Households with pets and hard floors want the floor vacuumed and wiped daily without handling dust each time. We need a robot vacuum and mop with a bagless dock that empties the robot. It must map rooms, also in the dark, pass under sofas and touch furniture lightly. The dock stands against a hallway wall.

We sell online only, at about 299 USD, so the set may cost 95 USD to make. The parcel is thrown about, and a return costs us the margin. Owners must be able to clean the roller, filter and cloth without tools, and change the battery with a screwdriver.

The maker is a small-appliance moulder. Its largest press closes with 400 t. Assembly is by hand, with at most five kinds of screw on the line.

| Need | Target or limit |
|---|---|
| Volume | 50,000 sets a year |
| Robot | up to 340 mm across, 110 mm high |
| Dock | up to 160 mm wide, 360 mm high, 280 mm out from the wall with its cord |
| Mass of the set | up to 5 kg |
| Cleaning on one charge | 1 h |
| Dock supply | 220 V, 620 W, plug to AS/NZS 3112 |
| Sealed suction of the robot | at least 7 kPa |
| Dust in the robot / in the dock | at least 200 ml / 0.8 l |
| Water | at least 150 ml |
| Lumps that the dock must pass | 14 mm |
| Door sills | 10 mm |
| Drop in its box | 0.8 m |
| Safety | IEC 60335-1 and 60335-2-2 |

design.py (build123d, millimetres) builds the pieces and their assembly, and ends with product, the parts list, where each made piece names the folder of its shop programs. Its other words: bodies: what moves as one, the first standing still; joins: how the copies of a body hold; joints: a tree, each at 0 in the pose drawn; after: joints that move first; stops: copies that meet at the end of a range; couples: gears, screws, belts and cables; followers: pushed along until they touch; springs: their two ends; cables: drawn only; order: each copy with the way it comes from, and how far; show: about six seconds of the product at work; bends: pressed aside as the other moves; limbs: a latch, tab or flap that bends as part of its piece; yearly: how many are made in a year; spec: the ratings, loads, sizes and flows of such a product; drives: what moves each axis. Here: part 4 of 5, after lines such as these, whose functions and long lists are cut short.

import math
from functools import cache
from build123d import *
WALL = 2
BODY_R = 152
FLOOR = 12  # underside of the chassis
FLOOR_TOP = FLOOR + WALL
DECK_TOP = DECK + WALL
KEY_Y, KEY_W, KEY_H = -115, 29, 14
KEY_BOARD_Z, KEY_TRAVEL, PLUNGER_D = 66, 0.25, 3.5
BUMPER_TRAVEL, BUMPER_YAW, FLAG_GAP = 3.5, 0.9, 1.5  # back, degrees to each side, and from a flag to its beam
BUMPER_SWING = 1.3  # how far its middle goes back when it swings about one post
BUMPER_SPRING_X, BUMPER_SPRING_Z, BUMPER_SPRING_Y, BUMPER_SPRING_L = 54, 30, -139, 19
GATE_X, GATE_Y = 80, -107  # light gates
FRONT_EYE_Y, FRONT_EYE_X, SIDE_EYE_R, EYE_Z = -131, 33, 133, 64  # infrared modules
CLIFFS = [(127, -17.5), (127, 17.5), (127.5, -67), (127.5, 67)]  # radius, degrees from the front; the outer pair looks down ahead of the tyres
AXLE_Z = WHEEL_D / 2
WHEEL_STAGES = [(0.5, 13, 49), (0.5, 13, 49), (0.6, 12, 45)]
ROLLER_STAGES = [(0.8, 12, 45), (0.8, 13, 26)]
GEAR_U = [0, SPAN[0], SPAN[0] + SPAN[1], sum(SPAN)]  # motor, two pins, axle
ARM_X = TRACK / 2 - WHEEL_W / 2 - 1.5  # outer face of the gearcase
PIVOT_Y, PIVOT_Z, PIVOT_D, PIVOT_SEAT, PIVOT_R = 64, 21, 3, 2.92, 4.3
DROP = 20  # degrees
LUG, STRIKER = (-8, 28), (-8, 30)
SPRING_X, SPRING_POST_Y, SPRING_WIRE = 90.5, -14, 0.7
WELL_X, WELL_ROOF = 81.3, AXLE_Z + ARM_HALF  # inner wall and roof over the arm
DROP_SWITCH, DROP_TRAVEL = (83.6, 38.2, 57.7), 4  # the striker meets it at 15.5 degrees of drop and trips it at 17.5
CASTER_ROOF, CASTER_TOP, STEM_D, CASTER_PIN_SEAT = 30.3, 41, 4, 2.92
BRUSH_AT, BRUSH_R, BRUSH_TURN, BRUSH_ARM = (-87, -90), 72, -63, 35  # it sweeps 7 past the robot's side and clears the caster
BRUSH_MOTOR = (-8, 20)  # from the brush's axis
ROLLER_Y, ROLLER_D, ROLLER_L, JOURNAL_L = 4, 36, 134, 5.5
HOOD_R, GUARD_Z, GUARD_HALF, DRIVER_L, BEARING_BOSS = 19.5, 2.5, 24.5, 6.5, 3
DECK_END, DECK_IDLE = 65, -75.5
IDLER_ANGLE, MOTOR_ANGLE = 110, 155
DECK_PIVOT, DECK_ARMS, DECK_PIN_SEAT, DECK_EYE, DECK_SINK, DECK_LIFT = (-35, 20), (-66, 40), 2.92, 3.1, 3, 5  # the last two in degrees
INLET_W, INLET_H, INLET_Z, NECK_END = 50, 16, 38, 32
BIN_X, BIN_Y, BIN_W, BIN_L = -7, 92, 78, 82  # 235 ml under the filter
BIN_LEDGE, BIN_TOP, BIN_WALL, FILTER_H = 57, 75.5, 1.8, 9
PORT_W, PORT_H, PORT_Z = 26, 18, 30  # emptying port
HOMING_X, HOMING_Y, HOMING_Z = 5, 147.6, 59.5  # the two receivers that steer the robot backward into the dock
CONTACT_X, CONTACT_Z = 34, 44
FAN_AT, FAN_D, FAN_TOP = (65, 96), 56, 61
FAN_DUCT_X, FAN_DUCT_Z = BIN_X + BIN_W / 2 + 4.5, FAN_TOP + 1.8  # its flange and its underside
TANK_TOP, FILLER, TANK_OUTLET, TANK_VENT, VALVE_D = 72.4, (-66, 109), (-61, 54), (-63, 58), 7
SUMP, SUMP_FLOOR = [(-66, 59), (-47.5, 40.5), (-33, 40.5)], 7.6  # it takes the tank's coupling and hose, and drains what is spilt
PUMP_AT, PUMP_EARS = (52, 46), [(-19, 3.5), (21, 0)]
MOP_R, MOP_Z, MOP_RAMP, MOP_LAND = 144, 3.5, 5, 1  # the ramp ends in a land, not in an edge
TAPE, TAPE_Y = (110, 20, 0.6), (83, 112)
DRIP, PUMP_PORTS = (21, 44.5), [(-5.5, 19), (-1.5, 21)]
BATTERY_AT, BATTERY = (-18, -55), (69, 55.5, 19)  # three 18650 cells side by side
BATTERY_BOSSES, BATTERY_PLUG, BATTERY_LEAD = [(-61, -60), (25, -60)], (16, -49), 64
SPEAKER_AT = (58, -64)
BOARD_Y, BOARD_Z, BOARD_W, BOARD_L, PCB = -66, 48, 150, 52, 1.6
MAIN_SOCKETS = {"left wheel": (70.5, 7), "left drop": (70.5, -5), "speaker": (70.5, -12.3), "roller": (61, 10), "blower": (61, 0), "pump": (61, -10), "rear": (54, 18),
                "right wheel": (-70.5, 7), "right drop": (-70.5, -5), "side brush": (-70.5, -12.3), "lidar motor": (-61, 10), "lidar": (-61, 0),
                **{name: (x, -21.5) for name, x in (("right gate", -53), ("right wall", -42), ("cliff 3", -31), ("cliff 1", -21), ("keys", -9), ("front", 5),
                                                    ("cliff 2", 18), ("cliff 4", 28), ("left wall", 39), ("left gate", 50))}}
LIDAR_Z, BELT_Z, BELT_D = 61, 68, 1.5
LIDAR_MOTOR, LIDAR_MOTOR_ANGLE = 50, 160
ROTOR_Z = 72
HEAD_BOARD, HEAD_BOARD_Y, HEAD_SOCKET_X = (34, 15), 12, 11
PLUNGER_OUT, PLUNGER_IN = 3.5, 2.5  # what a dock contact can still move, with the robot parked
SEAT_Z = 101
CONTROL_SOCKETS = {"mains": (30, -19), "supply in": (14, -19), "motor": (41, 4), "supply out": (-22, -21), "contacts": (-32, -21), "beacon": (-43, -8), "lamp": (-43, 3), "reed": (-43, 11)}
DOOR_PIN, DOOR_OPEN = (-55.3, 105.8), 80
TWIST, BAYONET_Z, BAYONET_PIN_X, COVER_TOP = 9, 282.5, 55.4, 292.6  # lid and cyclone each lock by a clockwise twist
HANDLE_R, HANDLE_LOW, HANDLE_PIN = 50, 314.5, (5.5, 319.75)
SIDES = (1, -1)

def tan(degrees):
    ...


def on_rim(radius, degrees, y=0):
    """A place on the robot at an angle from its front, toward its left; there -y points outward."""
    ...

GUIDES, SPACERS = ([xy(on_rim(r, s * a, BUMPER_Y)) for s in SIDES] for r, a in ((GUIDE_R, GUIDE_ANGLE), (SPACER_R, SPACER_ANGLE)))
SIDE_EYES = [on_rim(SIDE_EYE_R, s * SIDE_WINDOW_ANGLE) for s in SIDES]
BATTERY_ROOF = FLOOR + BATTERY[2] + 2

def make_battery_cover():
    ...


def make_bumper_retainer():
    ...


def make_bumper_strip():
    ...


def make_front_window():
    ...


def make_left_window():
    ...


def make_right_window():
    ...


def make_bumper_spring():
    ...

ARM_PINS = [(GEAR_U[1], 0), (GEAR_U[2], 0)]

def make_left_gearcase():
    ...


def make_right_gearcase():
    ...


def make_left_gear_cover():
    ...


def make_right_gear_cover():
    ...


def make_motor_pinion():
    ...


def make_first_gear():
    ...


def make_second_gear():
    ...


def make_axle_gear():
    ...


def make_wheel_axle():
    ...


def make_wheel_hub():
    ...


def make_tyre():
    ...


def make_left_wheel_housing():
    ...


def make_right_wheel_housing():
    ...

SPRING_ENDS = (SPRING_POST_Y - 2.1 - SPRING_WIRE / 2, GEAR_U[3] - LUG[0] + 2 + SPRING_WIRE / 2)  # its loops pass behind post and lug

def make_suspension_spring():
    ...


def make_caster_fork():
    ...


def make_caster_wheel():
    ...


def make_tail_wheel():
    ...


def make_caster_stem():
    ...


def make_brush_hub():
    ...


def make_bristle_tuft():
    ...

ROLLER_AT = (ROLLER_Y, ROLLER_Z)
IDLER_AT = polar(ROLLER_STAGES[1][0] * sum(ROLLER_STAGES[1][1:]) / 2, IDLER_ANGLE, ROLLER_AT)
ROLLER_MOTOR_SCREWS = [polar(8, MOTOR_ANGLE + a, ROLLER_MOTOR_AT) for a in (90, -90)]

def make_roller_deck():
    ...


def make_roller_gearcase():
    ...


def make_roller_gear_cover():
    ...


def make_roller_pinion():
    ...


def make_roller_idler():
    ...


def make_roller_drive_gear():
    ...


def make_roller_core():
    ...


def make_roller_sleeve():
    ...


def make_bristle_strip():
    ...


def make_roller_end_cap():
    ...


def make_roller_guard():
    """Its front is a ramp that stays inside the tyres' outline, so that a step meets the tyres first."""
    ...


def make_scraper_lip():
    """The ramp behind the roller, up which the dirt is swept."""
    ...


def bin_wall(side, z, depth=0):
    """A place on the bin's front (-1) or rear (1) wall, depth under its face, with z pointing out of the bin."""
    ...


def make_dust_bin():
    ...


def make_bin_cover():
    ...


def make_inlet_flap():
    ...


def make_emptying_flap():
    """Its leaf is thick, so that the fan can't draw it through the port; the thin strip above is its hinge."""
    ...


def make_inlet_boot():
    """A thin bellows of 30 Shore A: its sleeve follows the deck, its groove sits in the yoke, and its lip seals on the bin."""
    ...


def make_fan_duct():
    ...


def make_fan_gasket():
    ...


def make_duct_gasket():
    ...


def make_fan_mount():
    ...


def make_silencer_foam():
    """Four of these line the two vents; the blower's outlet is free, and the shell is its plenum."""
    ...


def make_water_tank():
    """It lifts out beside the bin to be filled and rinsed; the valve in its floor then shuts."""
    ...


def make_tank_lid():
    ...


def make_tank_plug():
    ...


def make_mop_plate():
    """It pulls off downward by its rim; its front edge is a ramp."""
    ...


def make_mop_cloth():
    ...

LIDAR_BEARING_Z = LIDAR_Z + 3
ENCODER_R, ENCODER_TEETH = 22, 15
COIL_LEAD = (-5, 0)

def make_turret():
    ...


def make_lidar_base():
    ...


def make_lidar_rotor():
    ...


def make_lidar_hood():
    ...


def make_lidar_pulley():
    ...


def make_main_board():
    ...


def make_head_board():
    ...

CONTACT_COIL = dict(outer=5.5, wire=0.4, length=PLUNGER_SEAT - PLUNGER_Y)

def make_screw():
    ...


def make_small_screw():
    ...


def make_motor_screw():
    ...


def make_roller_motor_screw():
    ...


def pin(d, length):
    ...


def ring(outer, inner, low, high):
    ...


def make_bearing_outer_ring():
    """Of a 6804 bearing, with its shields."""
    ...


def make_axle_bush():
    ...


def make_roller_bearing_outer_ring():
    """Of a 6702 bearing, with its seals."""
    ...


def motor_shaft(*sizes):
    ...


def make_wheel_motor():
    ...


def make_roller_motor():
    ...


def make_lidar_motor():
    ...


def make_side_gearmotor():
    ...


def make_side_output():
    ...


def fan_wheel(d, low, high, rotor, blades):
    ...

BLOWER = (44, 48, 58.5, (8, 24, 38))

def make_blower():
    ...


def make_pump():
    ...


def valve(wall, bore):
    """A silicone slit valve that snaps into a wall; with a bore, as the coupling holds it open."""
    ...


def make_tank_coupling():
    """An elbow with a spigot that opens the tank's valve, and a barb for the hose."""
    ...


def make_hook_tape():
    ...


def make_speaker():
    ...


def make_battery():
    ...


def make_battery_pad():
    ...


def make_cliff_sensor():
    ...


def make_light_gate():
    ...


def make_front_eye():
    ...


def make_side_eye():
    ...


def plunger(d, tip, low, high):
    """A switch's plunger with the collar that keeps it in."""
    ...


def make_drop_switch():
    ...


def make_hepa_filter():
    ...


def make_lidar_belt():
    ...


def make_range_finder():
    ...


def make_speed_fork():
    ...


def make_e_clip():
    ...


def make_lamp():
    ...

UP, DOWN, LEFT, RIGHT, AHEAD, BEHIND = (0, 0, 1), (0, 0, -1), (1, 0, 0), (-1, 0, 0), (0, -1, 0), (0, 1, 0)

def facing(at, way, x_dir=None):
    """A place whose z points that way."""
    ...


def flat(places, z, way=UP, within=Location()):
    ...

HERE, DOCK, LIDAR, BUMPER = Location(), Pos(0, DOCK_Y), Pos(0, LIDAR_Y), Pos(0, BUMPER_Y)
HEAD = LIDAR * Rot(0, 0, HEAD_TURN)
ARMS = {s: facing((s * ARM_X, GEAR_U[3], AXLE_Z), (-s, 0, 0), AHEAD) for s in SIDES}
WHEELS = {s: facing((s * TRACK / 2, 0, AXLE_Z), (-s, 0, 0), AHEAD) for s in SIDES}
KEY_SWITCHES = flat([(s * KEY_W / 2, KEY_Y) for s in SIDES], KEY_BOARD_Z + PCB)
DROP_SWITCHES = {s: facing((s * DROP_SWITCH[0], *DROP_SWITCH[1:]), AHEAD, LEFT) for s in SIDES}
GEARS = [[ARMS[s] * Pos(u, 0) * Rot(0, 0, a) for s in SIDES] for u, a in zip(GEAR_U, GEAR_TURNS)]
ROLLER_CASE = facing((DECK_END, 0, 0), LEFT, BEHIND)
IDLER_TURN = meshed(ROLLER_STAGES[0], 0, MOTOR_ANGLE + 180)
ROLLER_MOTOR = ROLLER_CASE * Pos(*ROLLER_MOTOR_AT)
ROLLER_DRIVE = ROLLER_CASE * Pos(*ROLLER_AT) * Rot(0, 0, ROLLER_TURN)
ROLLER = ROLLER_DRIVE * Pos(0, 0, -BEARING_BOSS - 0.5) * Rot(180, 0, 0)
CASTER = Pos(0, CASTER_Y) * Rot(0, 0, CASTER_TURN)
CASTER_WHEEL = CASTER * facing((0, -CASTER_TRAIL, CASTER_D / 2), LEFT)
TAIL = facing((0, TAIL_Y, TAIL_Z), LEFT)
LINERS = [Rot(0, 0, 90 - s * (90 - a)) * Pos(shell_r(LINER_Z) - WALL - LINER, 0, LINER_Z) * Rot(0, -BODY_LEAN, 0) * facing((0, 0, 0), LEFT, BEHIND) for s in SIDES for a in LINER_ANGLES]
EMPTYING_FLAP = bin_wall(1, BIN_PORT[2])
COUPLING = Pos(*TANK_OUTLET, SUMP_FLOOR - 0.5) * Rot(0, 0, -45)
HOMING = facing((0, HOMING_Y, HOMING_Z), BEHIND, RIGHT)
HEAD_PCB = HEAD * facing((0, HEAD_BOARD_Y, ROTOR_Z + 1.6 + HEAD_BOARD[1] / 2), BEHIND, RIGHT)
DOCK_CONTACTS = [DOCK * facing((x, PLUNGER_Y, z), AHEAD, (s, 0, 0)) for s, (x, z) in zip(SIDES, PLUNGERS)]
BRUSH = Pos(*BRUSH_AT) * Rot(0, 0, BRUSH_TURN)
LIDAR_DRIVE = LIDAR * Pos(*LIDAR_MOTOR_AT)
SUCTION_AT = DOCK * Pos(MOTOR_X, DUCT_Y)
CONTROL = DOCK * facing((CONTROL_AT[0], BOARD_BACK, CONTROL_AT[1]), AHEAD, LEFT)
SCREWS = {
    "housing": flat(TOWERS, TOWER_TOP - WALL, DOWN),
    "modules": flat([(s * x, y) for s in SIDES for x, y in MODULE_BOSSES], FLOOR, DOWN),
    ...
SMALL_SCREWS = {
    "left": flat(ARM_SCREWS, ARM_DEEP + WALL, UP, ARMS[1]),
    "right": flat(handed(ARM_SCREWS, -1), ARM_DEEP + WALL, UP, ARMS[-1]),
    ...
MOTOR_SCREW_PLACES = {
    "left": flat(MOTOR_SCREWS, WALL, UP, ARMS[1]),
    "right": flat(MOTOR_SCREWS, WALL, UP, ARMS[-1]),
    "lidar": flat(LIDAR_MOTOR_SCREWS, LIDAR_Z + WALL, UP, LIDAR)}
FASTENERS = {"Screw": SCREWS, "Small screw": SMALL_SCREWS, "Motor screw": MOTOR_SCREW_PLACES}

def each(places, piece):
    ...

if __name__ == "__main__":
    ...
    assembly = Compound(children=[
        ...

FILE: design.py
        BUMPER * make_bumper_retainer(),  # Bumper retainer-1
        BUMPER * make_bumper_strip(),  # Bumper strip-1
        BUMPER * make_front_window(),  # Front window-1
        BUMPER * make_left_window(),  # Left window-1
        BUMPER * make_right_window(),  # Right window-1
        *each([facing((s * BUMPER_SPRING_X, BUMPER_SPRING_Y, BUMPER_SPRING_Z), BEHIND) for s in SIDES], make_bumper_spring()),  # Bumper spring
        *each([Pos(s * GATE_X, GATE_Y) for s in SIDES], make_light_gate()),  # Light gate
        Pos(0, FRONT_EYE_Y) * make_front_eye(),  # Front sensor-1
        *each(SIDE_EYES, make_side_eye()),  # Wall sensor
        *each([on_rim(*c) * Pos(0, 0, FLOOR_TOP) for c in CLIFFS], make_cliff_sensor()),  # Cliff sensor
        HERE * make_left_wheel_housing(),  # Left wheel housing-1
        HERE * make_right_wheel_housing(),  # Right wheel housing-1
        ARMS[1] * make_left_gearcase(),  # Left gearcase-1
        ARMS[-1] * make_right_gearcase(),  # Right gearcase-1
        ARMS[1] * make_left_gear_cover(),  # Left gear cover-1
        ARMS[-1] * make_right_gear_cover(),  # Right gear cover-1
        *each(ARMS.values(), make_wheel_motor()),  # Wheel motor
        *each(ARMS.values(), motor_shaft(2, 6.2, 24.4, 30.8)),  # Wheel motor rotor
        *each(GEARS[0], make_motor_pinion()),  # Motor pinion
        *each(GEARS[1], make_first_gear()),  # First gear
        *each(GEARS[2], make_second_gear()),  # Second gear
        *each(GEARS[3], make_axle_gear()),  # Axle gear
        *each(GEARS[3], make_wheel_axle()),  # Wheel axle
        *each(GEARS[3], make_axle_bush()),  # Axle bush
        *each([p for s in SIDES for p in flat(ARM_PINS, 0.5, UP, ARMS[s])], pin(2, 16)),  # Gear pin
        *each([facing((s * (WELL_X - 1.8), PIVOT_Y, PIVOT_Z), (s, 0, 0)) for s in SIDES], pin(PIVOT_D, 26)),  # Pivot pin
        *each(WHEELS.values(), make_wheel_hub()),  # Wheel hub
        *each(WHEELS.values(), make_tyre()),  # Tyre
        *each([facing((s * SPRING_X, SPRING_ENDS[0], AXLE_Z + LUG[1]), BEHIND) for s in SIDES], make_suspension_spring()),  # Suspension spring
        *each(DROP_SWITCHES.values(), make_drop_switch()),  # Drop switch
        *each(DROP_SWITCHES.values(), plunger(2, -DROP_TRAVEL - 0.5, 2, 3)),  # Drop switch plunger
        CASTER * make_caster_fork(),  # Caster fork-1
        CASTER * make_caster_stem(),  # Caster stem-1
        CASTER * Pos(0, 0, CASTER_TOP + 0.12) * make_e_clip(),  # Caster clip-1
        CASTER_WHEEL * make_caster_wheel(),  # Caster wheel-1
        TAIL * make_tail_wheel(),  # Tail wheel-1
        *each([place * Pos(0, 0, -9) for place in (CASTER_WHEEL, TAIL)], pin(3, 18)),  # Caster pin
        Pos(*BRUSH_AT) * make_side_gearmotor(),  # Side gearmotor-1
        BRUSH * make_side_output(),  # Side gearmotor shaft-1
        BRUSH * make_brush_hub(),  # Brush hub-1
        *each([BRUSH * Rot(0, 0, 120 * k) for k in range(3)], make_bristle_tuft()),  # Bristle tuft
        HERE * make_roller_deck(),  # Roller deck-1
        *each([facing((x - 5, *DECK_PIVOT), LEFT) for x in DECK_ARMS], pin(3, 10)),  # Deck pin
        ROLLER_CASE * make_roller_gearcase(),  # Roller gearcase-1
        ROLLER_CASE * make_roller_gear_cover(),  # Roller gear cover-1
        ROLLER_MOTOR * Rot(0, 0, MOTOR_ANGLE) * make_roller_motor(),  # Roller motor-1
        ROLLER_MOTOR * motor_shaft(2.3, 9.5, 27.7, 37.8),  # Roller motor rotor-1
        *each(flat(ROLLER_MOTOR_SCREWS, WALL, UP, ROLLER_CASE), make_roller_motor_screw()),  # Roller motor screw
        ROLLER_MOTOR * make_roller_pinion(),  # Roller pinion-1
        ROLLER_CASE * Pos(*IDLER_AT) * Rot(0, 0, IDLER_TURN) * make_roller_idler(),  # Roller idler-1
        ROLLER_CASE * Pos(*IDLER_AT, 0.2) * pin(3, 12),  # Idler pin-1
        ROLLER_DRIVE * make_roller_drive_gear(),  # Roller drive gear-1
        ROLLER_DRIVE * Pos(0, 0, WALL - 4) * make_roller_bearing_outer_ring(),  # Roller bearing outer ring-1
        ROLLER_DRIVE * Pos(0, 0, WALL - 4) * ring(16.8, 15, 0, 4),  # Roller bearing inner ring-1
        ROLLER * make_roller_core(),  # Roller core-1
        ROLLER * make_roller_sleeve(),  # Roller sleeve-1
        *each([ROLLER * Rot(0, 0, 120 * k + 60) for k in range(3)], make_bristle_strip()),  # Bristle strip
        facing((DECK_END - BEARING_BOSS - ROLLER_L - 0.8, *ROLLER_AT), RIGHT, BEHIND) * make_roller_end_cap(),  # Roller end cap-1
        HERE * make_roller_guard(),  # Roller guard-1
        HERE * make_scraper_lip(),  # Scraper lip-1
        HERE * make_inlet_boot(),  # Inlet boot-1
        HERE * make_dust_bin(),  # Dust bin-1
        HERE * make_bin_cover(),  # Bin cover-1
        HERE * make_hepa_filter(),  # HEPA filter-1
        Pos(BIN_X, 0) * bin_wall(-1, INLET_Z, BIN_WALL) * make_inlet_flap(),  # Inlet flap-1
        EMPTYING_FLAP * make_emptying_flap(),  # Emptying flap-1
        Pos(*FAN_AT) * make_blower(),  # Blower-1
        Pos(*FAN_AT) * fan_wheel(*BLOWER, 9),  # Blower rotor-1
        Pos(*FAN_AT) * make_fan_mount(),  # Fan mount-1
        Pos(*FAN_AT, FAN_TOP) * make_fan_gasket(),  # Fan gasket-1
        HERE * make_fan_duct(),  # Fan duct-1
        facing((FAN_DUCT_X - 3.5, FAN_AT[1], FAN_DUCT_Z + 6.3), LEFT, BEHIND) * make_duct_gasket(),  # Duct gasket-1
        *each(LINERS, make_silencer_foam()),  # Silencer foam
        HERE * make_water_tank(),  # Water tank-1
        HERE * make_tank_lid(),  # Tank lid-1
        Pos(*FILLER, TANK_TOP + BIN_WALL) * make_tank_plug(),  # Tank plug-1
        Pos(*TANK_OUTLET, FLOOR_TOP) * valve(1.6, True),  # Tank valve-1
        facing((*TANK_VENT, TANK_TOP + BIN_WALL), DOWN) * valve(BIN_WALL, False),  # Vent valve-1
        COUPLING * make_tank_coupling(),  # Tank coupling-1
        Pos(*PUMP_AT) * make_pump(),  # Pump-1
        HERE * make_mop_plate(),  # Mop plate-1
        *each([Pos(0, y, MOP_Z) for y in TAPE_Y], make_hook_tape()),  # Hook tape
        HERE * make_mop_cloth(),  # Mop cloth-1
        Pos(*BATTERY_AT, FLOOR + 1) * make_battery(),  # Battery-1
        Pos(BATTERY_AT[0], BATTERY_AT[1] - 13.5, BATTERY_ROOF - 1.5) * make_battery_pad(),  # Battery pad-1
        HERE * make_battery_cover(),  # Battery cover-1
        Pos(0, BOARD_Y, BOARD_Z) * make_main_board(),  # Main board-1
        Pos(*SPEAKER_AT, FLOOR_TOP + 1) * make_speaker(),  # Speaker-1
        LIDAR * make_turret(),  # Turret-1
        LIDAR * make_lidar_base(),  # Lidar base-1
        LIDAR * Pos(0, 0, LIDAR_BEARING_Z) * make_bearing_outer_ring(),  # Lidar bearing outer ring-1
        LIDAR * Pos(0, 0, LIDAR_BEARING_Z) * ring(23.8, 20, 0, 7),  # Lidar bearing inner ring-1
        HEAD * make_lidar_rotor(),  # Lidar rotor-1
        HEAD * make_lidar_hood(),  # Lidar hood-1
        HEAD * make_range_finder(),  # Range finder-1
        HEAD_PCB * make_head_board(),  # Head board-1
        HEAD * make_speed_fork(),  # Speed fork-1
        LIDAR * ring(11, 7.05, 65, 69),  # Fixed coil-1
        LIDAR * Pos(0, 0, 65) * make_lamp(),  # Data receiver-1
        LIDAR * ring(16.55, 12, 65, 69),  # Turning coil-1
        LIDAR_DRIVE * Pos(0, 0, LIDAR_Z) * Rot(0, 0, LIDAR_MOTOR_ANGLE) * make_lidar_motor(),  # Lidar motor-1
        LIDAR_DRIVE * Pos(0, 0, LIDAR_Z) * motor_shaft(2, BELT_Z + 1 - LIDAR_Z, 24.4, 12.3),  # Lidar motor rotor-1
        LIDAR_DRIVE * make_lidar_pulley(),  # Lidar pulley-1
        LIDAR * Pos(0, 0, BELT_Z) * make_lidar_belt(),  # Lidar belt-1
        *each(sum(SCREWS.values(), []), make_screw()),  # Screw
        *each(sum(SMALL_SCREWS.values(), []), make_small_screw()),  # Small screw
        *each(sum(MOTOR_SCREW_PLACES.values(), []), make_motor_screw()),  # Motor screw
    ])


# ---------------------------------------------------------------- product
def one(*names):
    return [f"{name}-1" for name in names]


def some(name, count):
    return [f"{name}-{k + 1}" for k in range(count)]


def screws(kind, *groups):
    numbered = [group for group, places in FASTENERS[kind].items() for _ in places]
    return [f"{kind}-{k + 1}" for k, group in enumerate(numbered) if group in groups]


def at(place, x=0, y=0, z=0):
    return [round(v, 3) for v in (place * Pos(x, y, z)).position]


def way_of(place, x=0, y=0, z=1):
    return [round(v, 4) for v in (place * Pos(x, y, z)).position - place.position]


def made(material, finish, *names, **more):
    return {name: {"folder": name.lower().replace(" ", "_"), "material": material, "finish": finish, **more} for name in names}


def bought(name, material, finish, **grams):
    return {piece.replace("_", " "): {"bought": name, "material": material, "finish": finish, "grams": g} for piece, g in grams.items()}


def tapped(d, pitch, spacing):
    return {"threads": [{"male": False, "d": d, "pitch": pitch, "from": [0, s * spacing, 0], "to": [0, s * spacing, -3.6]} for s in SIDES]}


def put(copies, way=None, travel=40, **more):
    return {"put": one(copies) if isinstance(copies, str) else copies, **({"from": way, "travel": travel} if way else {}), **more}


def group(name, *steps):
    return {"group": name, "steps": list(steps)}

def hinge(name, on, point, axis, moves=None, **more):
    return {"name": name, "type": "hinge", "on": on, "moves": moves or name, "at": point, "axis": axis, **more}


def slide(name, on, point, axis, travel, moves=None, **more):
    return {"name": name, "type": "slide", "on": on, "moves": moves or name, "at": point, "axis": axis, "range": [0, travel], **more}


SHELL, BLACK, GREY, WHITE, PURPLE = "#2b2b2d plastic", "#141416 plastic", "#55575b plastic", "white plastic", "#9a3fd0 plastic"
PIECES = {
    **made("ABS", SHELL, "Chassis", "Upper housing", "Top panel", "Bin lid", "Rear panel", "Battery cover", "Bumper", "Bumper retainer", "Turret", "Lidar hood",
           "Roller guard", "Mop plate", "Cone cover", "Canister lid", "Lid disc", "Handle"),
    **made("ABS", BLACK, "Left wheel housing", "Right wheel housing", "Roller deck", "Fan duct", "Lidar base", "Lidar rotor"),
    **made("ABS", GREY, "Bin cover"),
    **made("PA6", GREY, "Left gearcase", "Right gearcase", "Roller gearcase", "Roller gear cover", "Roller core"),
    **made("ABS", "clear", "Dust bin", "Water tank", "Tank lid", "Canister"),
    **made("ABS", "#7f7d87 frosted plastic", "Funnel"),
    **made("PC", BLACK, "Dump door"),
    **made("ABS", PURPLE, "Cone pack", "Mesh ring", "Tip plate"),
    **made("PC", "#08080a plastic", "Front window", "Dock window"),
    **made("PC", "#202022 plastic", "Left window", "Right window", "Key"),
    **made("PC-ABS V0", SHELL, "Tower", "Dock back", "Dock face", "Canister seat"),
    **made("PP V0", GREY, "Nozzle duct", "Nozzle duct lid", "Duct front", "Duct rear"),
    **made("acetal (POM)", WHITE, "Motor pinion", "First gear", "Second gear", "Axle gear", "Roller pinion", "Roller idler", "Roller drive gear", "Roller end cap", "Lidar pulley"),
    **made("acetal (POM)", BLACK, "Caster fork", "Caster wheel", "Tail wheel", "Left gear cover", "Right gear cover"),
    **made("PA6", BLACK, "Wheel hub", "Brush hub"),
    **made("TPE", "black rubber", "Tyre"),
    **made("rubber EPDM", "#2b2b2d rubber", "Bumper strip", "Roller sleeve", "Scraper lip", "Fan mount", "Upper motor mount", "Lower motor mount", "Inlet port boot", "Outlet port boot",
           "Cover seal", "Lid seal"),
    **made("silicone", "grey rubber", "Inlet boot", "Inlet flap", "Emptying flap", "Tank plug"),
    **made("foam", "black foam", "Nozzle seal", "Port gasket", "Fan gasket", "Duct gasket", "Riser gasket", "Battery pad", "Door gasket"),  # closed cells
    **made("foam", "grey foam", "Silencer foam", "Exhaust filter", "Motor filter"),  # open cells
    **made("felt", "grey felt", "Mop cloth"),  # washable needled polyester, whose nap holds on hook tape
    **made("cold-heading steel C10C", "zinc steel", "Wheel axle", "Caster stem"),
    **made("brass C260", "nickel", "Charging contact", "Dock contact"),
    **made("stainless steel 304", "stainless steel", "Mesh"),
    **made("spring steel", "steel", "Bumper spring", "Suspension spring", "Contact spring"),
    **made("FR4", "green", "Main board", "Key board", "Control board", "Beacon board", "Head board"),
    "Screw": {"bought": "TAPPING 2.9x9.5"}, "Small screw": {"bought": "TAPPING 2.2x6.5"}, "Motor screw": {"bought": "ISO7045 M2x4"},
    "Roller motor screw": {"bought": "ISO7045 M2.5x5"}, "Gear pin": {"bought": "ISO2338 2x16"}, "Idler pin": {"bought": "ISO2338 3x12"},
    "Caster clip": {"bought": "DIN6799 3.2"}, "Contact clip": {"bought": "DIN6799 3.2"}, "Magnet": {"bought": "MAGNET 6x3"}, "Door magnet": {"bought": "MAGNET 6x2"}, "Foot": {"bought": "FOOT 10x1.5"},
    "Lidar bearing outer ring": {"bought": "BEARING 6804"}, "Lidar bearing inner ring": {"bought": "BEARING 6804"},
    **bought("hinge pin 3 x 26, knurled at one end", "steel", "zinc steel", Pivot_pin=1.4),
    **bought("hinge pin 3 x 18, knurled at one end", "steel", "zinc steel", Caster_pin=1),
    **bought("hinge pin 3 x 10, knurled at one end", "steel", "zinc steel", Deck_pin=0.55),
    **bought("pin 2 x 6, knurled at one end", "steel", "zinc steel", Bayonet_pin=0.15),
    **bought("hinge pin 2.5 x 32, knurled at one end", "steel", "zinc steel", Door_pin=1.2),
    **bought("sintered bronze bush 5 x 8 x 6, with a flange 10 x 1", "sintered bronze", "bronze", Axle_bush=1.4),
    **bought("sealed thin-section ball bearing 6702-2RS, 15 x 21 x 4", "steel", "steel", Roller_bearing_outer_ring=2, Roller_bearing_inner_ring=1.3),
    **bought("brushed DC motor 370, 12 V, 6000 rpm, 4 W, with knurled shaft and magnetic encoder", "steel", "zinc steel", Wheel_motor=36, Wheel_motor_rotor=18),
    **bought("brushed DC motor 385, 12 V, 10000 rpm, 10 W, with knurled shaft", "steel", "zinc steel", Roller_motor=48, Roller_motor_rotor=24),
    **bought("brushed DC motor 300, 5 V, 3500 rpm, 0.5 W, with knurled shaft", "steel", "zinc steel", Lidar_motor=15, Lidar_motor_rotor=7),
    **bought("DC gear motor 12 V, 50:1, 180 rpm, 1.5 W", "ABS", GREY, Side_gearmotor=42, Side_gearmotor_shaft=2),
    **bought("brushless motor with blower, 10.8 V 22 W, 45000 rpm, 8 kPa shut off, with driver and speed signal", "PBT-GF30", BLACK, Blower=75, Blower_rotor=28),
    **bought("vacuum suction motor 220 V 600 W, 35000 rpm, double insulated, with thermal cut-out and thermal fuse", "steel", "zinc steel", Suction_motor=480, Suction_rotor=230),
    **bought("peristaltic micro pump 5 V 1 W", "ABS", WHITE, Pump=24),
    **bought("silicone slit valve for a 7 mm hole", "silicone", "grey rubber", Tank_valve=0.15),
    **bought("silicone vent valve for a 7 mm hole", "silicone", "grey rubber", Vent_valve=0.15),
    **bought("elbow hose coupling with a 3 mm spigot", "ABS", WHITE, Tank_coupling=0.3),
    **bought("self-adhesive hook tape 110 x 20", "PA6", BLACK, Hook_tape=0.8),
    **bought("lithium-ion battery pack 3 x 18650, 10.8 V 2600 mAh, with protection board and thermistor", "steel", "blue plastic", Battery=150),
    **bought("switching power supply module 70 x 40, isolated, 100-240 V to 24 V 0.75 A, with fuse", "FR4", "green", Power_supply=48),
    **bought("mylar speaker 28 mm, 8 ohm, 0.5 W", "steel", "zinc steel", Speaker=6),
    **bought("infrared cliff sensor, 3.3 V", "ABS", BLACK, Cliff_sensor=1.5),
    **bought("slotted light gate, 3.3 V", "PC", BLACK, Light_gate=0.8),
    **bought("infrared obstacle sensor module with beacon receiver, 3.3 V", "ABS", BLACK, Front_sensor=9),
    **bought("infrared wall sensor module, 3.3 V", "ABS", BLACK, Wall_sensor=3),
    **bought("twin infrared beacon receiver module, 38 kHz, 5 V", "ABS", BLACK, Homing_sensor=1.5),
    **bought("tact switch 6 x 6 x 5, surface mount", "PBT-GF30", BLACK, Tact_switch=0.25, Tact_switch_plunger=0.05),
    **bought("detector switch 12.8 x 10 x 5.8, 4 mm stroke, 0.1 A", "PBT-GF30", BLACK, Drop_switch=0.55, Drop_switch_plunger=0.05),
    **bought("laser triangulation range finder, class 1, 5 V 0.5 W, with infrared data output", "PC", "#08080a plastic", Range_finder=14),
    **bought("infrared phototransistor 3 mm", "acrylic", BLACK, Data_receiver=0.1),
    **bought("optical fork, 3.3 V", "PC", BLACK, Speed_fork=0.3),
    **bought("inductive power transmitter coil on ferrite, 24 uH", "copper", "copper", Fixed_coil=1.5),
    **bought("inductive power receiver coil, 15 uH", "copper", "copper", Turning_coil=2.5),
    **bought("round drive belt 1.5 mm, endless, 205 long", "rubber", "black rubber", Lidar_belt=0.5),
    **bought("pleated HEPA filter 78 x 82 x 9, with a soft sealing rim", "paper", WHITE, HEPA_filter=10),
    **bought("nylon bristle tuft", "nylon bristles", "black plastic", Bristle_tuft=0.4),
    **bought("nylon strip brush 130 x 7.5", "nylon bristles", "grey plastic", Bristle_strip=1.5),
    **bought("snap-in cord grip and grommet for a 5 mm mains cord", "PA6", BLACK, Strain_relief=1.2),
    **bought("moulded mains plug AS/NZS 3112, two pins, 7.5 A, on its cord", "PVC", BLACK, Mains_plug=28),
    **bought("LED 3 mm, white, 10 mA", "acrylic", GREY, Lamp=0.1),
    **bought("reed switch, cased, 0.1 A", "ABS", BLACK, Reed_switch=0.5)}
PIECES["Wheel motor"] |= tapped(2, 0.4, 8.5)
PIECES["Lidar motor"] |= tapped(2, 0.4, 8.5)
PIECES["Roller motor"] |= tapped(2.5, 0.45, 8)
PIECES["Bristle tuft"]["flexible"] = True

BODIES = {
    "dock": one("Tower"),
    "canister": one("Canister", "Door pin", "Funnel", "Tip plate", "Mesh", "Mesh ring", "Cone pack", "Cone cover", "Cover seal", "Lid seal", "Motor filter", "Canister lid", "Lid disc")
    + some("Bayonet pin", 2) + screws("Screw", "cones"),
    "dump door": one("Dump door", "Door gasket", "Door magnet"),
    "handle": one("Handle"),
    "dock fan": one("Suction rotor"),
    "robot": one("Chassis", "Upper housing", "Top panel", "Key board", "Rear panel", "Port gasket", "Homing sensor", "Front sensor", "Left wheel housing", "Right wheel housing", "Side gearmotor",
                 "Blower", "Fan mount", "Fan gasket", "Fan duct", "Duct gasket", "Tank coupling", "Pump", "Mop plate", "Battery", "Battery pad", "Battery cover", "Main board",
                 "Speaker", "Turret", "Lidar base", "Lidar bearing outer ring", "Fixed coil", "Data receiver", "Lidar motor", "Lidar belt")
    + [c for name in ("Magnet", "Tact switch", "Charging contact", "Bumper spring", "Light gate", "Wall sensor", "Pivot pin", "Suspension spring", "Drop switch", "Deck pin", "Hook tape") for c in some(name, 2)]
    + some("Cliff sensor", 4) + some("Silencer foam", 4) + ["Caster pin-2"] + screws("Screw", "housing", "modules", "board", "fan", "lidar")
    + screws("Small screw", "side drive", "pump", "battery", "eyes", "keys") + screws("Motor screw", "lidar"),
    "deck": one("Roller deck", "Roller gearcase", "Roller gear cover", "Roller motor", "Idler pin", "Roller bearing outer ring", "Roller end cap", "Roller guard", "Scraper lip", "Inlet boot")
    + some("Roller motor screw", 2) + screws("Screw", "gearcase") + screws("Small screw", "roller"),
    "tank": one("Water tank", "Tank lid", "Tank plug", "Tank valve", "Vent valve"),
    "mop cloth": one("Mop cloth"),
    "tail wheel": one("Tail wheel"),
    "bumper": one("Bumper", "Bumper retainer", "Bumper strip", "Front window", "Left window", "Right window") + screws("Small screw", "bumper"),
    "bin lid": one("Bin lid") + ["Magnet-3", "Magnet-4"],
    "bin": one("Dust bin", "Bin cover", "HEPA filter", "Inlet flap", "Emptying flap"),
    "caster": one("Caster fork", "Caster stem", "Caster clip", "Caster pin"),
    "caster wheel": one("Caster wheel"),
    "side brush": one("Side gearmotor shaft", "Brush hub") + some("Bristle tuft", 3) + screws("Small screw", "brush"),
    "roller": one("Roller drive gear", "Roller bearing inner ring", "Roller core", "Roller sleeve") + some("Bristle strip", 3),
    "roller idler": one("Roller idler"),
    "roller rotor": one("Roller motor rotor", "Roller pinion"),
    "fan": one("Blower rotor"),
    "lidar": one("Lidar bearing inner ring", "Lidar rotor", "Lidar hood", "Range finder", "Head board", "Speed fork", "Turning coil") + screws("Small screw", "head"),
    "lidar rotor": one("Lidar motor rotor", "Lidar pulley")}

# The "glue" of the sensors and switches is peelable hot melt, and that of the tip plate a sealant
# Cone cover and canister lid hang in bayonets; their "snap" is the detent that keeps each from turning back.
JOINS = [[f"{a}-1", f"{b}-1", how] for a, b, how in [
    ("Dock window", "Dock face", "glue"), ("Nozzle seal", "Dock face", "glue"), ("Lamp", "Tower", "glue"), ("Reed switch", "Canister seat", "glue"),
    ("Nozzle duct lid", "Nozzle duct", "weld"), ("Duct rear", "Duct front", "weld"), ("Inlet port boot", "Duct front", "press"), ("Outlet port boot", "Duct front", "press"),
    ("Exhaust filter", "Tower", "glue"), ("Strain relief", "Dock back", "snap"), ("Door pin", "Canister", "press"), ("Door gasket", "Dump door", "glue"),
    ("Door magnet", "Dump door", "glue"), ("Funnel", "Tip plate", "weld"), ("Tip plate", "Cone pack", "glue"), ("Cone cover", "Canister", "snap"),
    ("Cover seal", "Cone cover", "glue"), ("Lid seal", "Cone cover", "press"), ("Riser gasket", "Duct front", "press"), ("Homing sensor", "Rear panel", "glue"),
    ("Lid disc", "Canister lid", "weld"), ("Top panel", "Upper housing", "snap"), ("Port gasket", "Rear panel", "glue"), ("Bumper strip", "Bumper", "glue"),
    ("Front window", "Bumper", "glue"), ("Caster stem", "Caster fork", "press"), ("Caster pin", "Caster fork", "press"), ("Caster clip", "Caster stem", "snap"),
    ("Roller pinion", "Roller motor rotor", "press"), ("Idler pin", "Roller gearcase", "press"), ("Roller sleeve", "Roller core", "glue"), ("Roller guard", "Roller deck", "snap"),
    ("Roller bearing outer ring", "Roller gearcase", "press"), ("Roller bearing inner ring", "Roller drive gear", "press"),
    ("Scraper lip", "Roller guard", "glue"), ("Inlet boot", "Roller deck", "press"), ("Bin cover", "Dust bin", "snap"), ("Inlet flap", "Dust bin", "snap"), ("Emptying flap", "Dust bin", "snap"),
    ("Fan gasket", "Fan duct", "glue"), ("Duct gasket", "Fan duct", "glue"), ("Tank lid", "Water tank", "weld"), ("Tank plug", "Tank lid", "press"),
    ("Tank valve", "Water tank", "snap"), ("Vent valve", "Tank lid", "snap"), ("Tank coupling", "Chassis", "glue"),
    ("Mop plate", "Chassis", "snap"), ("Head board", "Lidar rotor", "glue"), ("Battery pad", "Battery", "glue"), ("Speaker", "Chassis", "glue"),
    ("Lidar bearing outer ring", "Lidar base", "press"), ("Lidar bearing inner ring", "Lidar rotor", "press"), ("Range finder", "Lidar rotor", "glue"), ("Data receiver", "Lidar base", "glue"),
    ("Speed fork", "Lidar rotor", "glue"), ("Fixed coil", "Lidar base", "glue"), ("Turning coil", "Lidar rotor", "glue"), ("Lidar pulley", "Lidar motor rotor", "press")]]
JOINS += [[copy, f"{on}-1", how] for copies, on, how in [
    (some("Foot", 4), "Tower", "glue"), (some("Magnet", 2), "Upper housing", "glue"), (["Magnet-3", "Magnet-4"], "Bin lid", "glue"), (some("Tact switch", 2), "Key board", "solder"),
    (some("Charging contact", 2), "Rear panel", "press"), (one("Left window", "Right window"), "Bumper", "glue"), (some("Light gate", 2), "Upper housing", "glue"),
    (some("Deck pin", 2) + ["Caster pin-2"], "Chassis", "press"), (some("Bayonet pin", 2), "Cone cover", "press"), (some("Bayonet pin", 2), "Canister lid", "snap"),
    (some("Hook tape", 2), "Mop plate", "glue"),
    (some("Silencer foam", 4), "Upper housing", "glue"), (some("Cliff sensor", 4), "Chassis", "glue"), (some("Bristle tuft", 3), "Brush hub", "glue"), (some("Bristle strip", 3), "Roller sleeve", "glue")] for copy in copies]

JOINTS = [
    slide("drive out", "dock", [0, BODY_R, PORT_Z], AHEAD, 400, "robot", comes_out=True, lifts_off=True),
    slide("canister", "dock", at(DOCK, z=SEAT_Z), UP, 230, comes_out=True, lifts_off=True),
    hinge("dump door", "canister", at(DOCK, 0, *DOOR_PIN), RIGHT, range=[0, DOOR_OPEN], after={"canister": 230, "door latch": 2.5}, holds_by=one("Dump door", "Canister")),
    hinge("handle", "canister", at(DOCK, 0, *HANDLE_PIN), LEFT, range=[0, 90], holds_by="hand"),
    hinge("dock fan", "dock", at(SUCTION_AT, z=50), UP),
    {"name": "bumper", "type": "turn-slide", "on": "robot", "moves": "bumper", "at": [0, round(GUIDES[0][1], 3), FLOOR_TOP], "axis": BEHIND, "about": UP,
     "range": {"slide": [0, BUMPER_TRAVEL], "turn": [-BUMPER_YAW, BUMPER_YAW]}, "after": {"bumper.slide": BUMPER_SWING}},
    slide("bin lid", "robot", [0, BIN_Y, DECK_TOP], UP, 90, comes_out=True, lifts_off=True, after={"drive out": 400}),
    slide("bin", "robot", [BIN_X, BIN_Y, FLOOR_TOP], UP, 70, comes_out=True, lifts_off=True, after={"drive out": 400, "bin lid": 90}),
    slide("tank", "robot", [*TANK_OUTLET, FLOOR_TOP], UP, 70, comes_out=True, lifts_off=True, after={"drive out": 400, "bin lid": 90}),
    slide("mop cloth", "robot", [0, TAPE_Y[0], MOP_Z], DOWN, 20, loose=True),
    hinge("deck", "robot", [0, *DECK_PIVOT], LEFT, range=[-DECK_SINK, DECK_LIFT], holds_by="load", lifted=True),
    hinge("tail wheel", "robot", at(TAIL), LEFT),
    hinge("caster", "robot", at(CASTER, z=CASTER_ROOF + 5), UP),
    hinge("caster wheel", "caster", at(CASTER_WHEEL), way_of(CASTER_WHEEL)),
    hinge("side brush", "robot", at(BRUSH, z=FLOOR_TOP + 2), UP),
    hinge("roller", "deck", at(ROLLER_DRIVE), LEFT),
    hinge("roller idler", "deck", at(ROLLER_CASE, *IDLER_AT, 5), LEFT),
    hinge("roller rotor", "deck", at(ROLLER_MOTOR), LEFT),
    hinge("fan", "robot", [*FAN_AT, 35], UP),
    hinge("lidar", "robot", at(LIDAR, z=BELT_Z), UP),
    hinge("lidar rotor", "robot", at(LIDAR_DRIVE, z=BELT_Z), UP)]


def mesh(follows, drive, stage, between):
    return {"follows": follows, "drive": drive, "ratio": -stage[2] / stage[1], "between": between}


COUPLES = [
    mesh("roller idler", "roller", ROLLER_STAGES[1], one("Roller idler", "Roller drive gear")),
    mesh("roller rotor", "roller idler", ROLLER_STAGES[0], one("Roller pinion", "Roller idler")),
    {"follows": "lidar rotor", "drive": "lidar", "between": one("Lidar pulley", "Lidar rotor"), "belt": "Lidar belt-1"}]
DRIVES = [
    {"joint": "roller", "by": one("Roller motor", "Roller motor rotor"), "rated": 0.05, "peak": 0.2, "speed": 7200},
    {"joint": "side brush", "by": one("Side gearmotor", "Side gearmotor shaft"), "rated": 0.025, "peak": 0.1, "speed": 960},
    {"joint": "lidar", "by": one("Lidar motor", "Lidar motor rotor"), "rated": 0.003, "peak": 0.012, "speed": 1800},
    {"joint": "fan", "by": one("Blower", "Blower rotor"), "rated": 0.003, "peak": 0.006, "speed": 270000},
    {"joint": "dock fan", "by": one("Suction motor", "Suction rotor"), "rated": 0.1, "peak": 0.2, "speed": 210000}]
STOPS = [{"joint": "bumper.slide", "at": end, "between": one("Bumper retainer", "Chassis")} for end in (0, BUMPER_TRAVEL)]
STOPS += [{"joint": "deck", "at": end, "between": one(piece, "Chassis")} for end, piece in ((-DECK_SINK, "Roller deck"), (DECK_LIFT, "Roller guard"))]
STOPS.append({"joint": "dump door", "at": DOOR_OPEN, "between": one("Dump door", "Canister")})
SPRINGS = [{"copy": f"Bumper spring-{k + 1}", "from": ["bumper", [s * BUMPER_SPRING_X, BUMPER_SPRING_Y, BUMPER_SPRING_Z]],
            "to": ["robot", [s * BUMPER_SPRING_X, BUMPER_SPRING_Y + BUMPER_SPRING_L, BUMPER_SPRING_Z]]} for k, s in enumerate(SIDES)]
for n, key in ((1, "home key"), (2, "power key")):
    cap, switch, stem = (f"{name}-{n}" for name in ("Key", "Tact switch", "Tact switch plunger"))
    BODIES[key] = [cap, stem]
    JOINS.append([cap, stem, "rests"])
    JOINTS.append(slide(key, "robot", at(KEY_SWITCHES[n - 1], z=3), DOWN, KEY_TRAVEL, holds_by=[switch, stem]))
    STOPS += [{"joint": key, "at": end, "between": [stem, switch]} for end in (0, KEY_TRAVEL)]
MODULES, FOLLOWERS = [], []
for n, side, place in zip((1, 2), ("plus contact", "minus contact"), DOCK_CONTACTS):
    contact, clip = f"Dock contact-{n}", f"Contact clip-{n}"
    BODIES[side] = [contact, clip]
    JOINS.append([clip, contact, "snap"])
    JOINTS.append(slide(side, "dock", at(place, z=-CONTACT_COIL["length"] - 4), AHEAD, PLUNGER_OUT, range=[-PLUNGER_IN, PLUNGER_OUT]))
    STOPS += [{"joint": side, "at": end, "between": [stop, "Dock face-1"]} for end, stop in ((-PLUNGER_IN, contact), (PLUNGER_OUT, clip))]
    SPRINGS.append({"copy": f"Contact spring-{n}", "from": [side, at(place)], "to": ["dock", at(place, z=-CONTACT_COIL["length"])]})
    FOLLOWERS.append({"joint": side, "between": [contact, f"Charging contact-{n}"], "toward": 1})
for n, s, side in ((1, 1, "left"), (2, -1, "right")):
    housing, case, cover = one(*(f"{side.title()} {part}" for part in ("wheel housing", "gearcase", "gear cover")))
    motor, rotor, pinion, first, second, last, axle, bush, hub, tyre, pivot, spring, switch = (f"{name}-{n}" for name in (
        "Wheel motor", "Wheel motor rotor", "Motor pinion", "First gear", "Second gear", "Axle gear", "Wheel axle", "Axle bush", "Wheel hub", "Tyre", "Pivot pin", "Suspension spring", "Drop switch"))
    pins, arm, inner, outer = [f"Gear pin-{2 * n - k}" for k in (1, 0)], f"{side} arm", (-s, 0, 0), (s, 0, 0)
    shafts = [f"{side} {name}" for name in ("rotor", "first gear", "second gear", "wheel")]
    BODIES |= {arm: [case, cover, motor, bush, *pins, *screws("Small screw", side), *screws("Motor screw", side)],
               **dict(zip(shafts, ([rotor, pinion], [first], [second], [last, axle, hub, tyre])))}
    JOINS += [[a, b, "press"] for a, b in ((pinion, rotor), (last, axle), (hub, axle), (bush, case), (pins[0], case), (pins[1], case), (pivot, housing))] + [[switch, housing, "glue"], [tyre, hub, "overmould"]]
    JOINTS += [hinge(arm, "robot", [s * SPRING_X, PIVOT_Y, PIVOT_Z], LEFT, range=[0, DROP], lifted=True)] + [hinge(name, arm, at(ARMS[s], u, 0, 4), LEFT) for name, u in zip(shafts, GEAR_U)]
    COUPLES += [mesh(shafts[k], shafts[k + 1], WHEEL_STAGES[k], [pinion, first, second, last][k:k + 2]) for k in (2, 1, 0)]
    DRIVES.append({"joint": shafts[3], "by": [motor, rotor], "rated": 0.16, "peak": 0.5, "speed": 540})
    STOPS += [{"joint": arm, "at": 0, "between": [cover, housing]}, {"joint": arm, "at": DROP, "between": [cover, "Chassis-1"]}]
    SPRINGS.append({"copy": spring, "from": ["robot", [s * SPRING_X, SPRING_ENDS[0], AXLE_Z + LUG[1]]], "to": [arm, [s * SPRING_X, SPRING_ENDS[1], AXLE_Z + LUG[1]]]})
    feeler, stem = f"{side} drop switch", f"Drop switch plunger-{n}"
    BODIES[feeler] = [stem]
    JOINTS.append(slide(feeler, "robot", at(DROP_SWITCHES[s], z=1), AHEAD, DROP_TRAVEL))
    FOLLOWERS.append({"joint": feeler, "between": [stem, cover], "toward": -1})
    swing = group(arm, put([case]), put([bush], outer), put(pins, inner), put([motor, rotor], outer), put(screws("Motor screw", side), inner),
                  put([pinion], inner), put([axle], outer), put([first], inner), put([second], inner), put([last], inner), put([cover], inner),
                  put(screws("Small screw", side), inner), group(f"{side} wheel", put([hub]), put([tyre], outer)), put([f"@{side} wheel"], outer))
    MODULES.append(group(f"{side} module", put([housing]), swing, put([f"@{arm}"], DOWN, 70), put([pivot], inner), put([switch, stem], UP), put([spring], UP)))

ROBOT_ORDER = group(
    "robot", put("Chassis"), put(some("Cliff sensor", 4), UP), put("Speaker", UP),
    group("caster", put("Caster fork"), put("Caster stem", DOWN), put("Caster wheel", DOWN), put("Caster pin", way_of(CASTER_WHEEL))), put(["@caster"], DOWN, 50),
    put("Caster clip", way_of(CASTER, -1, 0, 0), 8), put("Tail wheel", DOWN), put(["Caster pin-2"], LEFT), put("Tank coupling", UP),
    put(one("Side gearmotor", "Side gearmotor shaft"), UP, 60), put(screws("Small screw", "side drive"), UP), put("Pump", UP, 60), put(screws("Small screw", "pump"), UP),
    group("roller drive", put("Roller gearcase"), put("Idler pin", LEFT), put(one("Roller motor", "Roller motor rotor"), RIGHT), put(some("Roller motor screw", 2), LEFT),
          put(one("Roller bearing outer ring", "Roller bearing inner ring"), LEFT), put("Roller drive gear", LEFT), put("Roller idler", LEFT), put("Roller pinion", LEFT), put("Roller gear cover", LEFT), put(screws("Small screw", "roller"), LEFT)),
    group("roller", put("Roller core"), put("Roller sleeve", RIGHT, 145), put(some("Bristle strip", 3), RIGHT, 145), put("Roller end cap", RIGHT)),
    group("deck", put("Roller deck"), put(["@roller"], DOWN), put(["@roller drive"], LEFT, 50), put(screws("Screw", "gearcase"), LEFT), put("Inlet boot", BEHIND)),
    put(["@deck"], UP, 70), put(["Deck pin-1"], RIGHT), put(["Deck pin-2"], LEFT),
    *MODULES, put(["@left module"], UP, 80), put(["@right module"], UP, 80), put(screws("Screw", "modules"), DOWN),
    put("Fan mount", UP, 60), put(one("Blower", "Blower rotor"), UP, 60),
    group("fan duct", put("Fan duct"), put("Fan gasket", DOWN), put("Duct gasket", RIGHT)), put(["@fan duct"], UP), put(screws("Screw", "fan"), UP),
    put("Main board", UP), put(screws("Screw", "board"), UP),
    group("rear panel", put("Rear panel"), put(some("Charging contact", 2), BEHIND), put("Homing sensor", AHEAD), put("Port gasket", AHEAD)), put(["@rear panel"], UP, 60),
    group("top", put("Upper housing"), put(some("Magnet", 2), DOWN), put("Turret", DOWN),
          *[put([f"Silencer foam-{k + 1}"], path=[way_of(place, z=-4), [0, 0, -70]]) for k, place in enumerate(LINERS)],
          group("lidar", put("Lidar base"), put("Fixed coil", UP), put("Data receiver", DOWN), put(one("Lidar bearing outer ring", "Lidar bearing inner ring"), UP),
                put(one("Lidar motor", "Lidar motor rotor"), DOWN), put(screws("Motor screw", "lidar"), UP), put("Lidar pulley", UP),
                group("head", put("Lidar rotor"), put("Turning coil", DOWN), put("Speed fork", DOWN), put("Range finder", UP), put("Head board", UP), put("Lidar hood", UP), put(screws("Small screw", "head"), DOWN)),
                put(["@head"], UP), put("Lidar belt", in_place="wound")),
          put(["@lidar"], DOWN, 60), put(screws("Screw", "lidar"), DOWN), put(some("Light gate", 2), DOWN, 60), put(one("Front sensor") + some("Wall sensor", 2), DOWN, 60),
          put(screws("Small screw", "eyes"), DOWN), group("keys", put("Key board"), *[put([f"Tact switch-{n}", f"Tact switch plunger-{n}"], UP) for n in (1, 2)]), put(["@keys"], DOWN, 60), put(screws("Small screw", "keys"), DOWN)),
    put(["@top"], UP, 80), put(screws("Screw", "housing"), DOWN, 70), put(some("Key", 2), UP), put("Top panel", UP),
    put(some("Bumper spring", 2), AHEAD),
    group("bumper", put("Bumper"), put("Bumper strip", AHEAD, 140), put("Front window", AHEAD), put("Left window", LEFT), put("Right window", RIGHT)),
    put(["@bumper"], AHEAD, 160), put("Bumper retainer", DOWN), put(screws("Small screw", "bumper"), DOWN),
    group("battery", put("Battery"), put("Battery pad", UP)), put(["@battery"], DOWN), put("Battery cover", DOWN), put(screws("Small screw", "battery"), DOWN),
    group("guard", put("Roller guard"), put("Scraper lip", DOWN)), put(["@guard"], DOWN),
    group("side brush", put("Brush hub"), *[put([f"Bristle tuft-{k + 1}"], way_of(BRUSH * Rot(0, 0, 120 * k), 1, 0, 0)) for k in range(3)]), put(["@side brush"], DOWN),
    put(screws("Small screw", "brush"), DOWN), group("mop", put("Mop plate"), put(some("Hook tape", 2), DOWN), put("Mop cloth", DOWN)), put(["@mop"], DOWN),
    group("tank", put("Water tank"), put("Tank valve", DOWN), put("Tank lid", UP), put("Vent valve", UP), put("Tank plug", UP)), put(["@tank"], UP, 70),
    group("bin", put("Dust bin"), put("Inlet flap", path=[[0, 5, 0], [0, 0, 60]]), put("Emptying flap", BEHIND), put("HEPA filter", UP), put("Bin cover", UP)), put(["@bin"], UP, 70),
    group("bin lid", put("Bin lid"), put(["Magnet-3", "Magnet-4"], DOWN)), put(["@bin lid"], UP))
UNLOCK = {"at": at(DOCK), "axis": UP, "angle": TWIST}
DOCK_ORDER = [
    put("Tower"), put(some("Foot", 4), DOWN), put("Lamp", BEHIND, 220),
    group("face", put("Dock face"), put("Dock window", AHEAD), put("Nozzle seal", AHEAD), put(some("Contact spring", 2), AHEAD), put(some("Dock contact", 2), AHEAD),
          *[put([f"Contact clip-{k + 1}"], way_of(place, -1, 0, 0), 8) for k, place in enumerate(DOCK_CONTACTS)], put("Beacon board", BEHIND), put(screws("Small screw", "beacon"), BEHIND)),
    put(["@face"], AHEAD, 80), put(screws("Small screw", "face"), BEHIND, 150),
    group("nozzle", put("Nozzle duct"), put("Nozzle duct lid", UP)), put(["@nozzle"], BEHIND, 190),
    group("seat", put("Canister seat"), put("Reed switch", DOWN)), put(["@seat"], BEHIND, 220), put("Exhaust filter", path=[[-3, 0, 0], [0, 80, 0]]),
    group("ducts", put("Duct front"), group("motor", put(one("Suction motor", "Suction rotor")), put("Upper motor mount", UP), put("Lower motor mount", DOWN)), put(["@motor"], BEHIND, 60),
          put("Duct rear", BEHIND, 60), put(one("Inlet port boot", "Outlet port boot", "Riser gasket"), AHEAD)),
    put(["@ducts"], BEHIND, 130), put(screws("Screw", "ducts"), BEHIND, 70),
    group("back", put("Dock back"), put(one("Power supply", "Control board"), AHEAD, 50), put(screws("Screw", "dock boards"), AHEAD), put("Strain relief", BEHIND)),
    put(["@back"], BEHIND, 50), put(screws("Screw", "back"), BEHIND, 55), put("Mains plug", UP),
    group("canister", put("Canister"), group("door", put("Dump door"), put("Door gasket", UP, 50), put("Door magnet", DOWN)), put(["@door"], DOWN, 55), put("Door pin", LEFT, 70),
          group("cyclone", put("Cone cover"), put(["Bayonet pin-1"], LEFT), put(["Bayonet pin-2"], RIGHT), put("Lid seal", UP), put("Cover seal", DOWN, 70),
                put("Cone pack", DOWN, 60), put("Mesh ring", DOWN, 60), put("Mesh", DOWN), put("Tip plate", DOWN), put(screws("Screw", "cones"), DOWN), put("Funnel", DOWN)),
          put(["@cyclone"], UP, 190, turn=UNLOCK), put("Motor filter", UP),
          group("lid", put("Canister lid"), put("Handle", UP), put("Lid disc", UP)), put(["@lid"], UP, turn=UNLOCK)),
    put(["@canister"], UP, 230)]

BEND = 3.6  # radius of a cable's bends, in diameters


def out(place, length):
    """A cable's end and the straight that leaves it along the place's z."""
    return [at(place), at(place, z=length)]


def socket(name, x=0, y=0):
    if name in MAIN_SOCKETS:
        return Pos(0, BOARD_Y, BOARD_Z + PCB) * Pos(*MAIN_SOCKETS[name]) * Pos(x, y)
    return CONTROL * Pos(*CONTROL_SOCKETS[name], PCB) * Pos(x, y)


def cable(body, d, colour, start, corners, end):
    """Straight runs with round bends."""
    path = [Vector(*p) for p in [*start, *corners, *end[::-1]]]
    ways = [(b - a).normalized() for a, b in zip(path, path[1:])]
    through = [(path[0], ways[0])]
    for p, a, b in zip(path[1:], ways, ways[1:]):
        if (half := a.get_angle(b) / 2) > 0.5:
            reach, rise = BEND * d * tan(half), BEND * d * (1 / math.cos(math.radians(half)) - 1)
            through += [(p - a * reach, a), *[(p + (b - a).normalized() * rise, (a + b).normalized())] * (half > 20), (p + b * reach, b)]
    through.append((path[-1], ways[-1]))
    return {"d": d, "finish": f"{colour} rubber", "through": [[body, [round(v, 2) for v in p], [round(v, 4) for v in way]] for p, way in through]}


def twin(lead, row=LEFT, back="black"):
    """The lead as two cores side by side, out and back. row: the way that the pins of its socket run."""
    ways = [Vector(*way) for _, _, way in lead["through"]]
    sides = [Vector(row)]
    for a, b in zip(ways, ways[1:]):
        sides.append(sides[-1].rotate(Axis((0, 0, 0), a.cross(b)), a.get_angle(b)) if a.get_angle(b) > 0.1 else sides[-1])
    d = lead["d"] / 2
    return [{"d": d, "finish": finish, "through": [[body, [round(v, 2) for v in Vector(*p) + side * (s * d / 2)], way] for (body, p, way), side in zip(lead["through"], sides)]}
            for s, finish in zip(SIDES, (lead["finish"], f"{back} rubber"))]


def battery_lead(k, d, colour):
    """It rises from the far end of the pack to a side-entry JST VH socket, and is long enough for the pack to come out before the plug is pulled."""
    x, y = BATTERY_PLUG[0], BATTERY_PLUG[1] + k * 3.96
    pack = facing((x - BATTERY_LEAD, y, FLOOR + 1 + BATTERY[2] + d / 2), LEFT)
    return cable("robot", d, colour, out(pack, 20), [(x - 28, y, BOARD_Z - 7)], out(facing((x, y, BOARD_Z), DOWN), 7))


def ending_on(body, lead, points=1):
    """The lead, with its last points carried by that body."""
    for point in lead["through"][-points:]:
        point[0] = body
    return lead


def wheel_lead(s, side, d, colour, pins, aside):
    """From the main board over the wheel's housing, then in a free bow that follows the arm."""
    lead = cable("robot", d, colour, out(socket(f"{side} wheel", y=pins), 9), [(s * 84.5 - 1.5, aside - 3 - s, 71)], out(facing((s * 112, 30 + aside, 67), (-s, 0, 0)), 7.5 - s / 2))
    lead["through"].append([f"{side} arm", [s * (ARM_X + 32.6), GEAR_U[3] + 0.7 * aside, AXLE_Z + 8.5], DOWN])
    return lead


# Rails of the robot, all on the main board:
#   10.8 V, 5 A fuse, from the battery through the power switch, which the power key or the dock closes and the controller holds: two DRV8870 bridges (wheel motors,
#     1.5 A peak each), blower (2 A, own driver), transistors for roller (3 A peak) and side brush (0.6 A peak), each with a sense resistor and a resettable fuse,
#     and a third bridge that swings the lidar's fixed coil at 100 kHz; the head board rectifies the turning coil's current to 5 V for the range finder
#   5 V, 2 A, step-down: transistors for pump and lidar motor (0.3 A each), wheel encoders, homing sensor, the lidar's data receiver, amplifier and speaker
#   3.3 V, 0.8 A: processors, gyro, cliff, wall and front sensors, light gates, drop switches, key board
#   24 V, 0.6 A, from the charging contacts: the charger
# Rails of the dock, on the control board:
#   220 V, 5 A time-lag fuse, from the cord: power supply, and the suction motor (2.8 A, 20 A at its start) through a 16 A relay with a snubber
#   24 V, 0.75 A, from the power supply: relay coil, dock contacts; 5 V from it: controller, beacon board, lamp, reed switch
# Each lead runs from the socket of its name; those of the sensors, the wheels' encoders and the mains cord have their cores in one sheath.
# The power key switches the battery off; there is no emergency stop.
CABLES = [
    battery_lead(-1, 1.8, "red"), battery_lead(0, 1, "yellow"), battery_lead(1, 1.8, "black"),
    *twin(wheel_lead(1, "left", 2.5, "grey", -4, 0), BEHIND), wheel_lead(1, "left", 1.5, "yellow", 2, 3.2),
    *twin(wheel_lead(-1, "right", 2.5, "grey", -4, 0), BEHIND), wheel_lead(-1, "right", 1.5, "yellow", 2, 3.2),
    *twin(ending_on("deck", cable("robot", 2.5, "red", out(socket("roller"), 12), [(14, -35, 54)], out(ROLLER_MOTOR * facing((0, 0, -37.8), DOWN), 8)), 2), BEHIND),
    *twin(cable("robot", 2, "red", out(socket("side brush"), 14), [], out(Pos(*BRUSH_AT) * facing((BRUSH_MOTOR[0] - 4, BRUSH_MOTOR[1], 42), UP), 22)), BEHIND),
    *twin(cable("robot", 2.5, "brown", out(socket("blower", y=-2), 23), [], out(facing((FAN_AT[0], FAN_AT[1] - 18.5, 36), AHEAD), 3)), BEHIND),
    *twin(cable("robot", 1.5, "yellow", out(socket("blower", y=2), 20), [], out(facing((FAN_AT[0] + 2.8, FAN_AT[1] - 18.5, 36), AHEAD), 3)), BEHIND),
    *twin(cable("robot", 1.5, "blue", out(socket("pump"), 7), [(79, -3, 62)], out(facing((PUMP_AT[0] + 16, PUMP_AT[1], 27), LEFT), 6)), BEHIND),
    *twin(cable("robot", 1.5, "red", out(socket("lidar motor"), 7), [(-61, -45, 58), (-54, -30, 42)], out(LIDAR_DRIVE * facing((0, 0, LIDAR_Z - 12.3), DOWN), 7)), BEHIND),
    *twin(cable("robot", 1.5, "grey", out(socket("lidar", y=-1.5), 7), [], out(LIDAR * facing((*COIL_LEAD, 65), DOWN), 7)), BEHIND),
    *twin(cable("robot", 1.5, "yellow", out(socket("lidar", y=1.5), 7), [], out(LIDAR * facing((0, 0, 64), DOWN), 6)), BEHIND),
    *twin(cable("robot", 1.5, "white", out(socket("speaker"), 7), [(80, -69, 56)], out(facing((SPEAKER_AT[0] + 9, SPEAKER_AT[1], FLOOR_TOP + 3.6), UP), 2)), BEHIND),
    cable("robot", 1.5, "red", out(socket("rear", 4), 15), [(38, 20, 62), (34.5, 120, 42)], out(facing((CONTACT_X, BODY_R - 11.5, CONTACT_Z), AHEAD), 6)),
    cable("robot", 1.5, "black", out(socket("rear", 6), 13), [(37, 20, 59), (35, 135, 51.5)], out(facing((-CONTACT_X, BODY_R - 10, CONTACT_Z + 2.2), UP), 6)),
    cable("robot", 2, "grey", out(socket("rear", -3), 12), [(35, 30, 59), (35, 136, HOMING_Z)], out(HOMING * facing((-12, 0, -4), RIGHT), 8)),
    *twin(cable("robot", 2, "white", out(socket("keys"), 9), [], out(facing((0, KEY_Y, KEY_BOARD_Z), DOWN), 9))),
    cable("robot", 2, "grey", out(socket("front"), 10), [], out(facing((14, FRONT_EYE_Y + 4, 54), BEHIND), 2)),
    cable("robot", 1.5, "grey", out(socket("left wall"), 12), [], out(SIDE_EYES[0] * facing((0, 4, 54), BEHIND), 10)),
    cable("robot", 1.5, "grey", out(socket("right wall"), 7), [], out(SIDE_EYES[1] * facing((0, 4, 54), BEHIND), 5)),

    cable("robot", 1.5, "yellow", out(socket("left gate"), 7), [], out(facing((GATE_X - 6, GATE_Y, 66), RIGHT), 4)),
    cable("robot", 1.5, "yellow", out(socket("right gate"), 7), [], out(facing((6 - GATE_X, GATE_Y, 66), LEFT), 4)),
    *twin(cable("robot", 1.5, "white", out(socket("left drop"), 7), [], out(DROP_SWITCHES[1] * Pos(0, 3.25, 13.5), 10)), BEHIND),
    *twin(cable("robot", 1.5, "white", out(socket("right drop"), 8), [], out(DROP_SWITCHES[-1] * Pos(0, 3.25, 13.5), 10)), BEHIND),
    cable("robot", 1.5, "grey", out(socket("cliff 1"), 9), [], out(on_rim(*CLIFFS[0]) * Pos(0, 0, FLOOR_TOP + 9), 23)),
    cable("robot", 1.5, "grey", out(socket("cliff 2"), 8), [], out(on_rim(*CLIFFS[1]) * Pos(0, 0, FLOOR_TOP + 9), 25)),
    cable("robot", 1.5, "grey", out(socket("cliff 3"), 16), [], out(on_rim(*CLIFFS[2]) * Pos(0, 0, FLOOR_TOP + 9), 22)),
    cable("robot", 1.5, "grey", out(socket("cliff 4"), 20), [], out(on_rim(*CLIFFS[3]) * Pos(0, 0, FLOOR_TOP + 9), 24)),
    *twin(cable("lidar", 1, "orange", out(HEAD * Pos(0, 7.3, 69), 9), [], out(HEAD_PCB * facing((HEAD_SOCKET_X, 0, 0), DOWN), 5)), way_of(HEAD, 1, 0, 0)),
    *twin(cable("lidar", 1, "red", out(HEAD_PCB * facing((-HEAD_SOCKET_X, 0, 0), DOWN), 3), [], out(HEAD * facing((HEAD_SOCKET_X, 2, ROTOR_Z + 1.6 + HEAD_BOARD[1] / 2), BEHIND), 3)), way_of(HEAD, 1, 0, 0)),
    cable("lidar", 1, "grey", out(HEAD * Pos(0, ENCODER_R, ROTOR_Z), 17.6), [], out(HEAD * facing((0, 2, ROTOR_Z + 17.6), BEHIND), 6)),
    # These two are the water hoses, from tank to pump and from pump to mop, and carry no current
    cable("robot", 3, "white", out(COUPLING * facing((8, 0, 3), LEFT), 11), [(-26, SUMP[1][1], PUMP_PORTS[0][1])], out(Pos(*PUMP_AT) * facing((-19, *PUMP_PORTS[0]), RIGHT), 20)),
    cable("robot", 3, "white", out(Pos(*PUMP_AT) * facing((-19, *PUMP_PORTS[1]), RIGHT), 5), [], out(Pos(*DRIP, MOP_Z + 4), PUMP_PORTS[1][1] - MOP_Z - 4)),
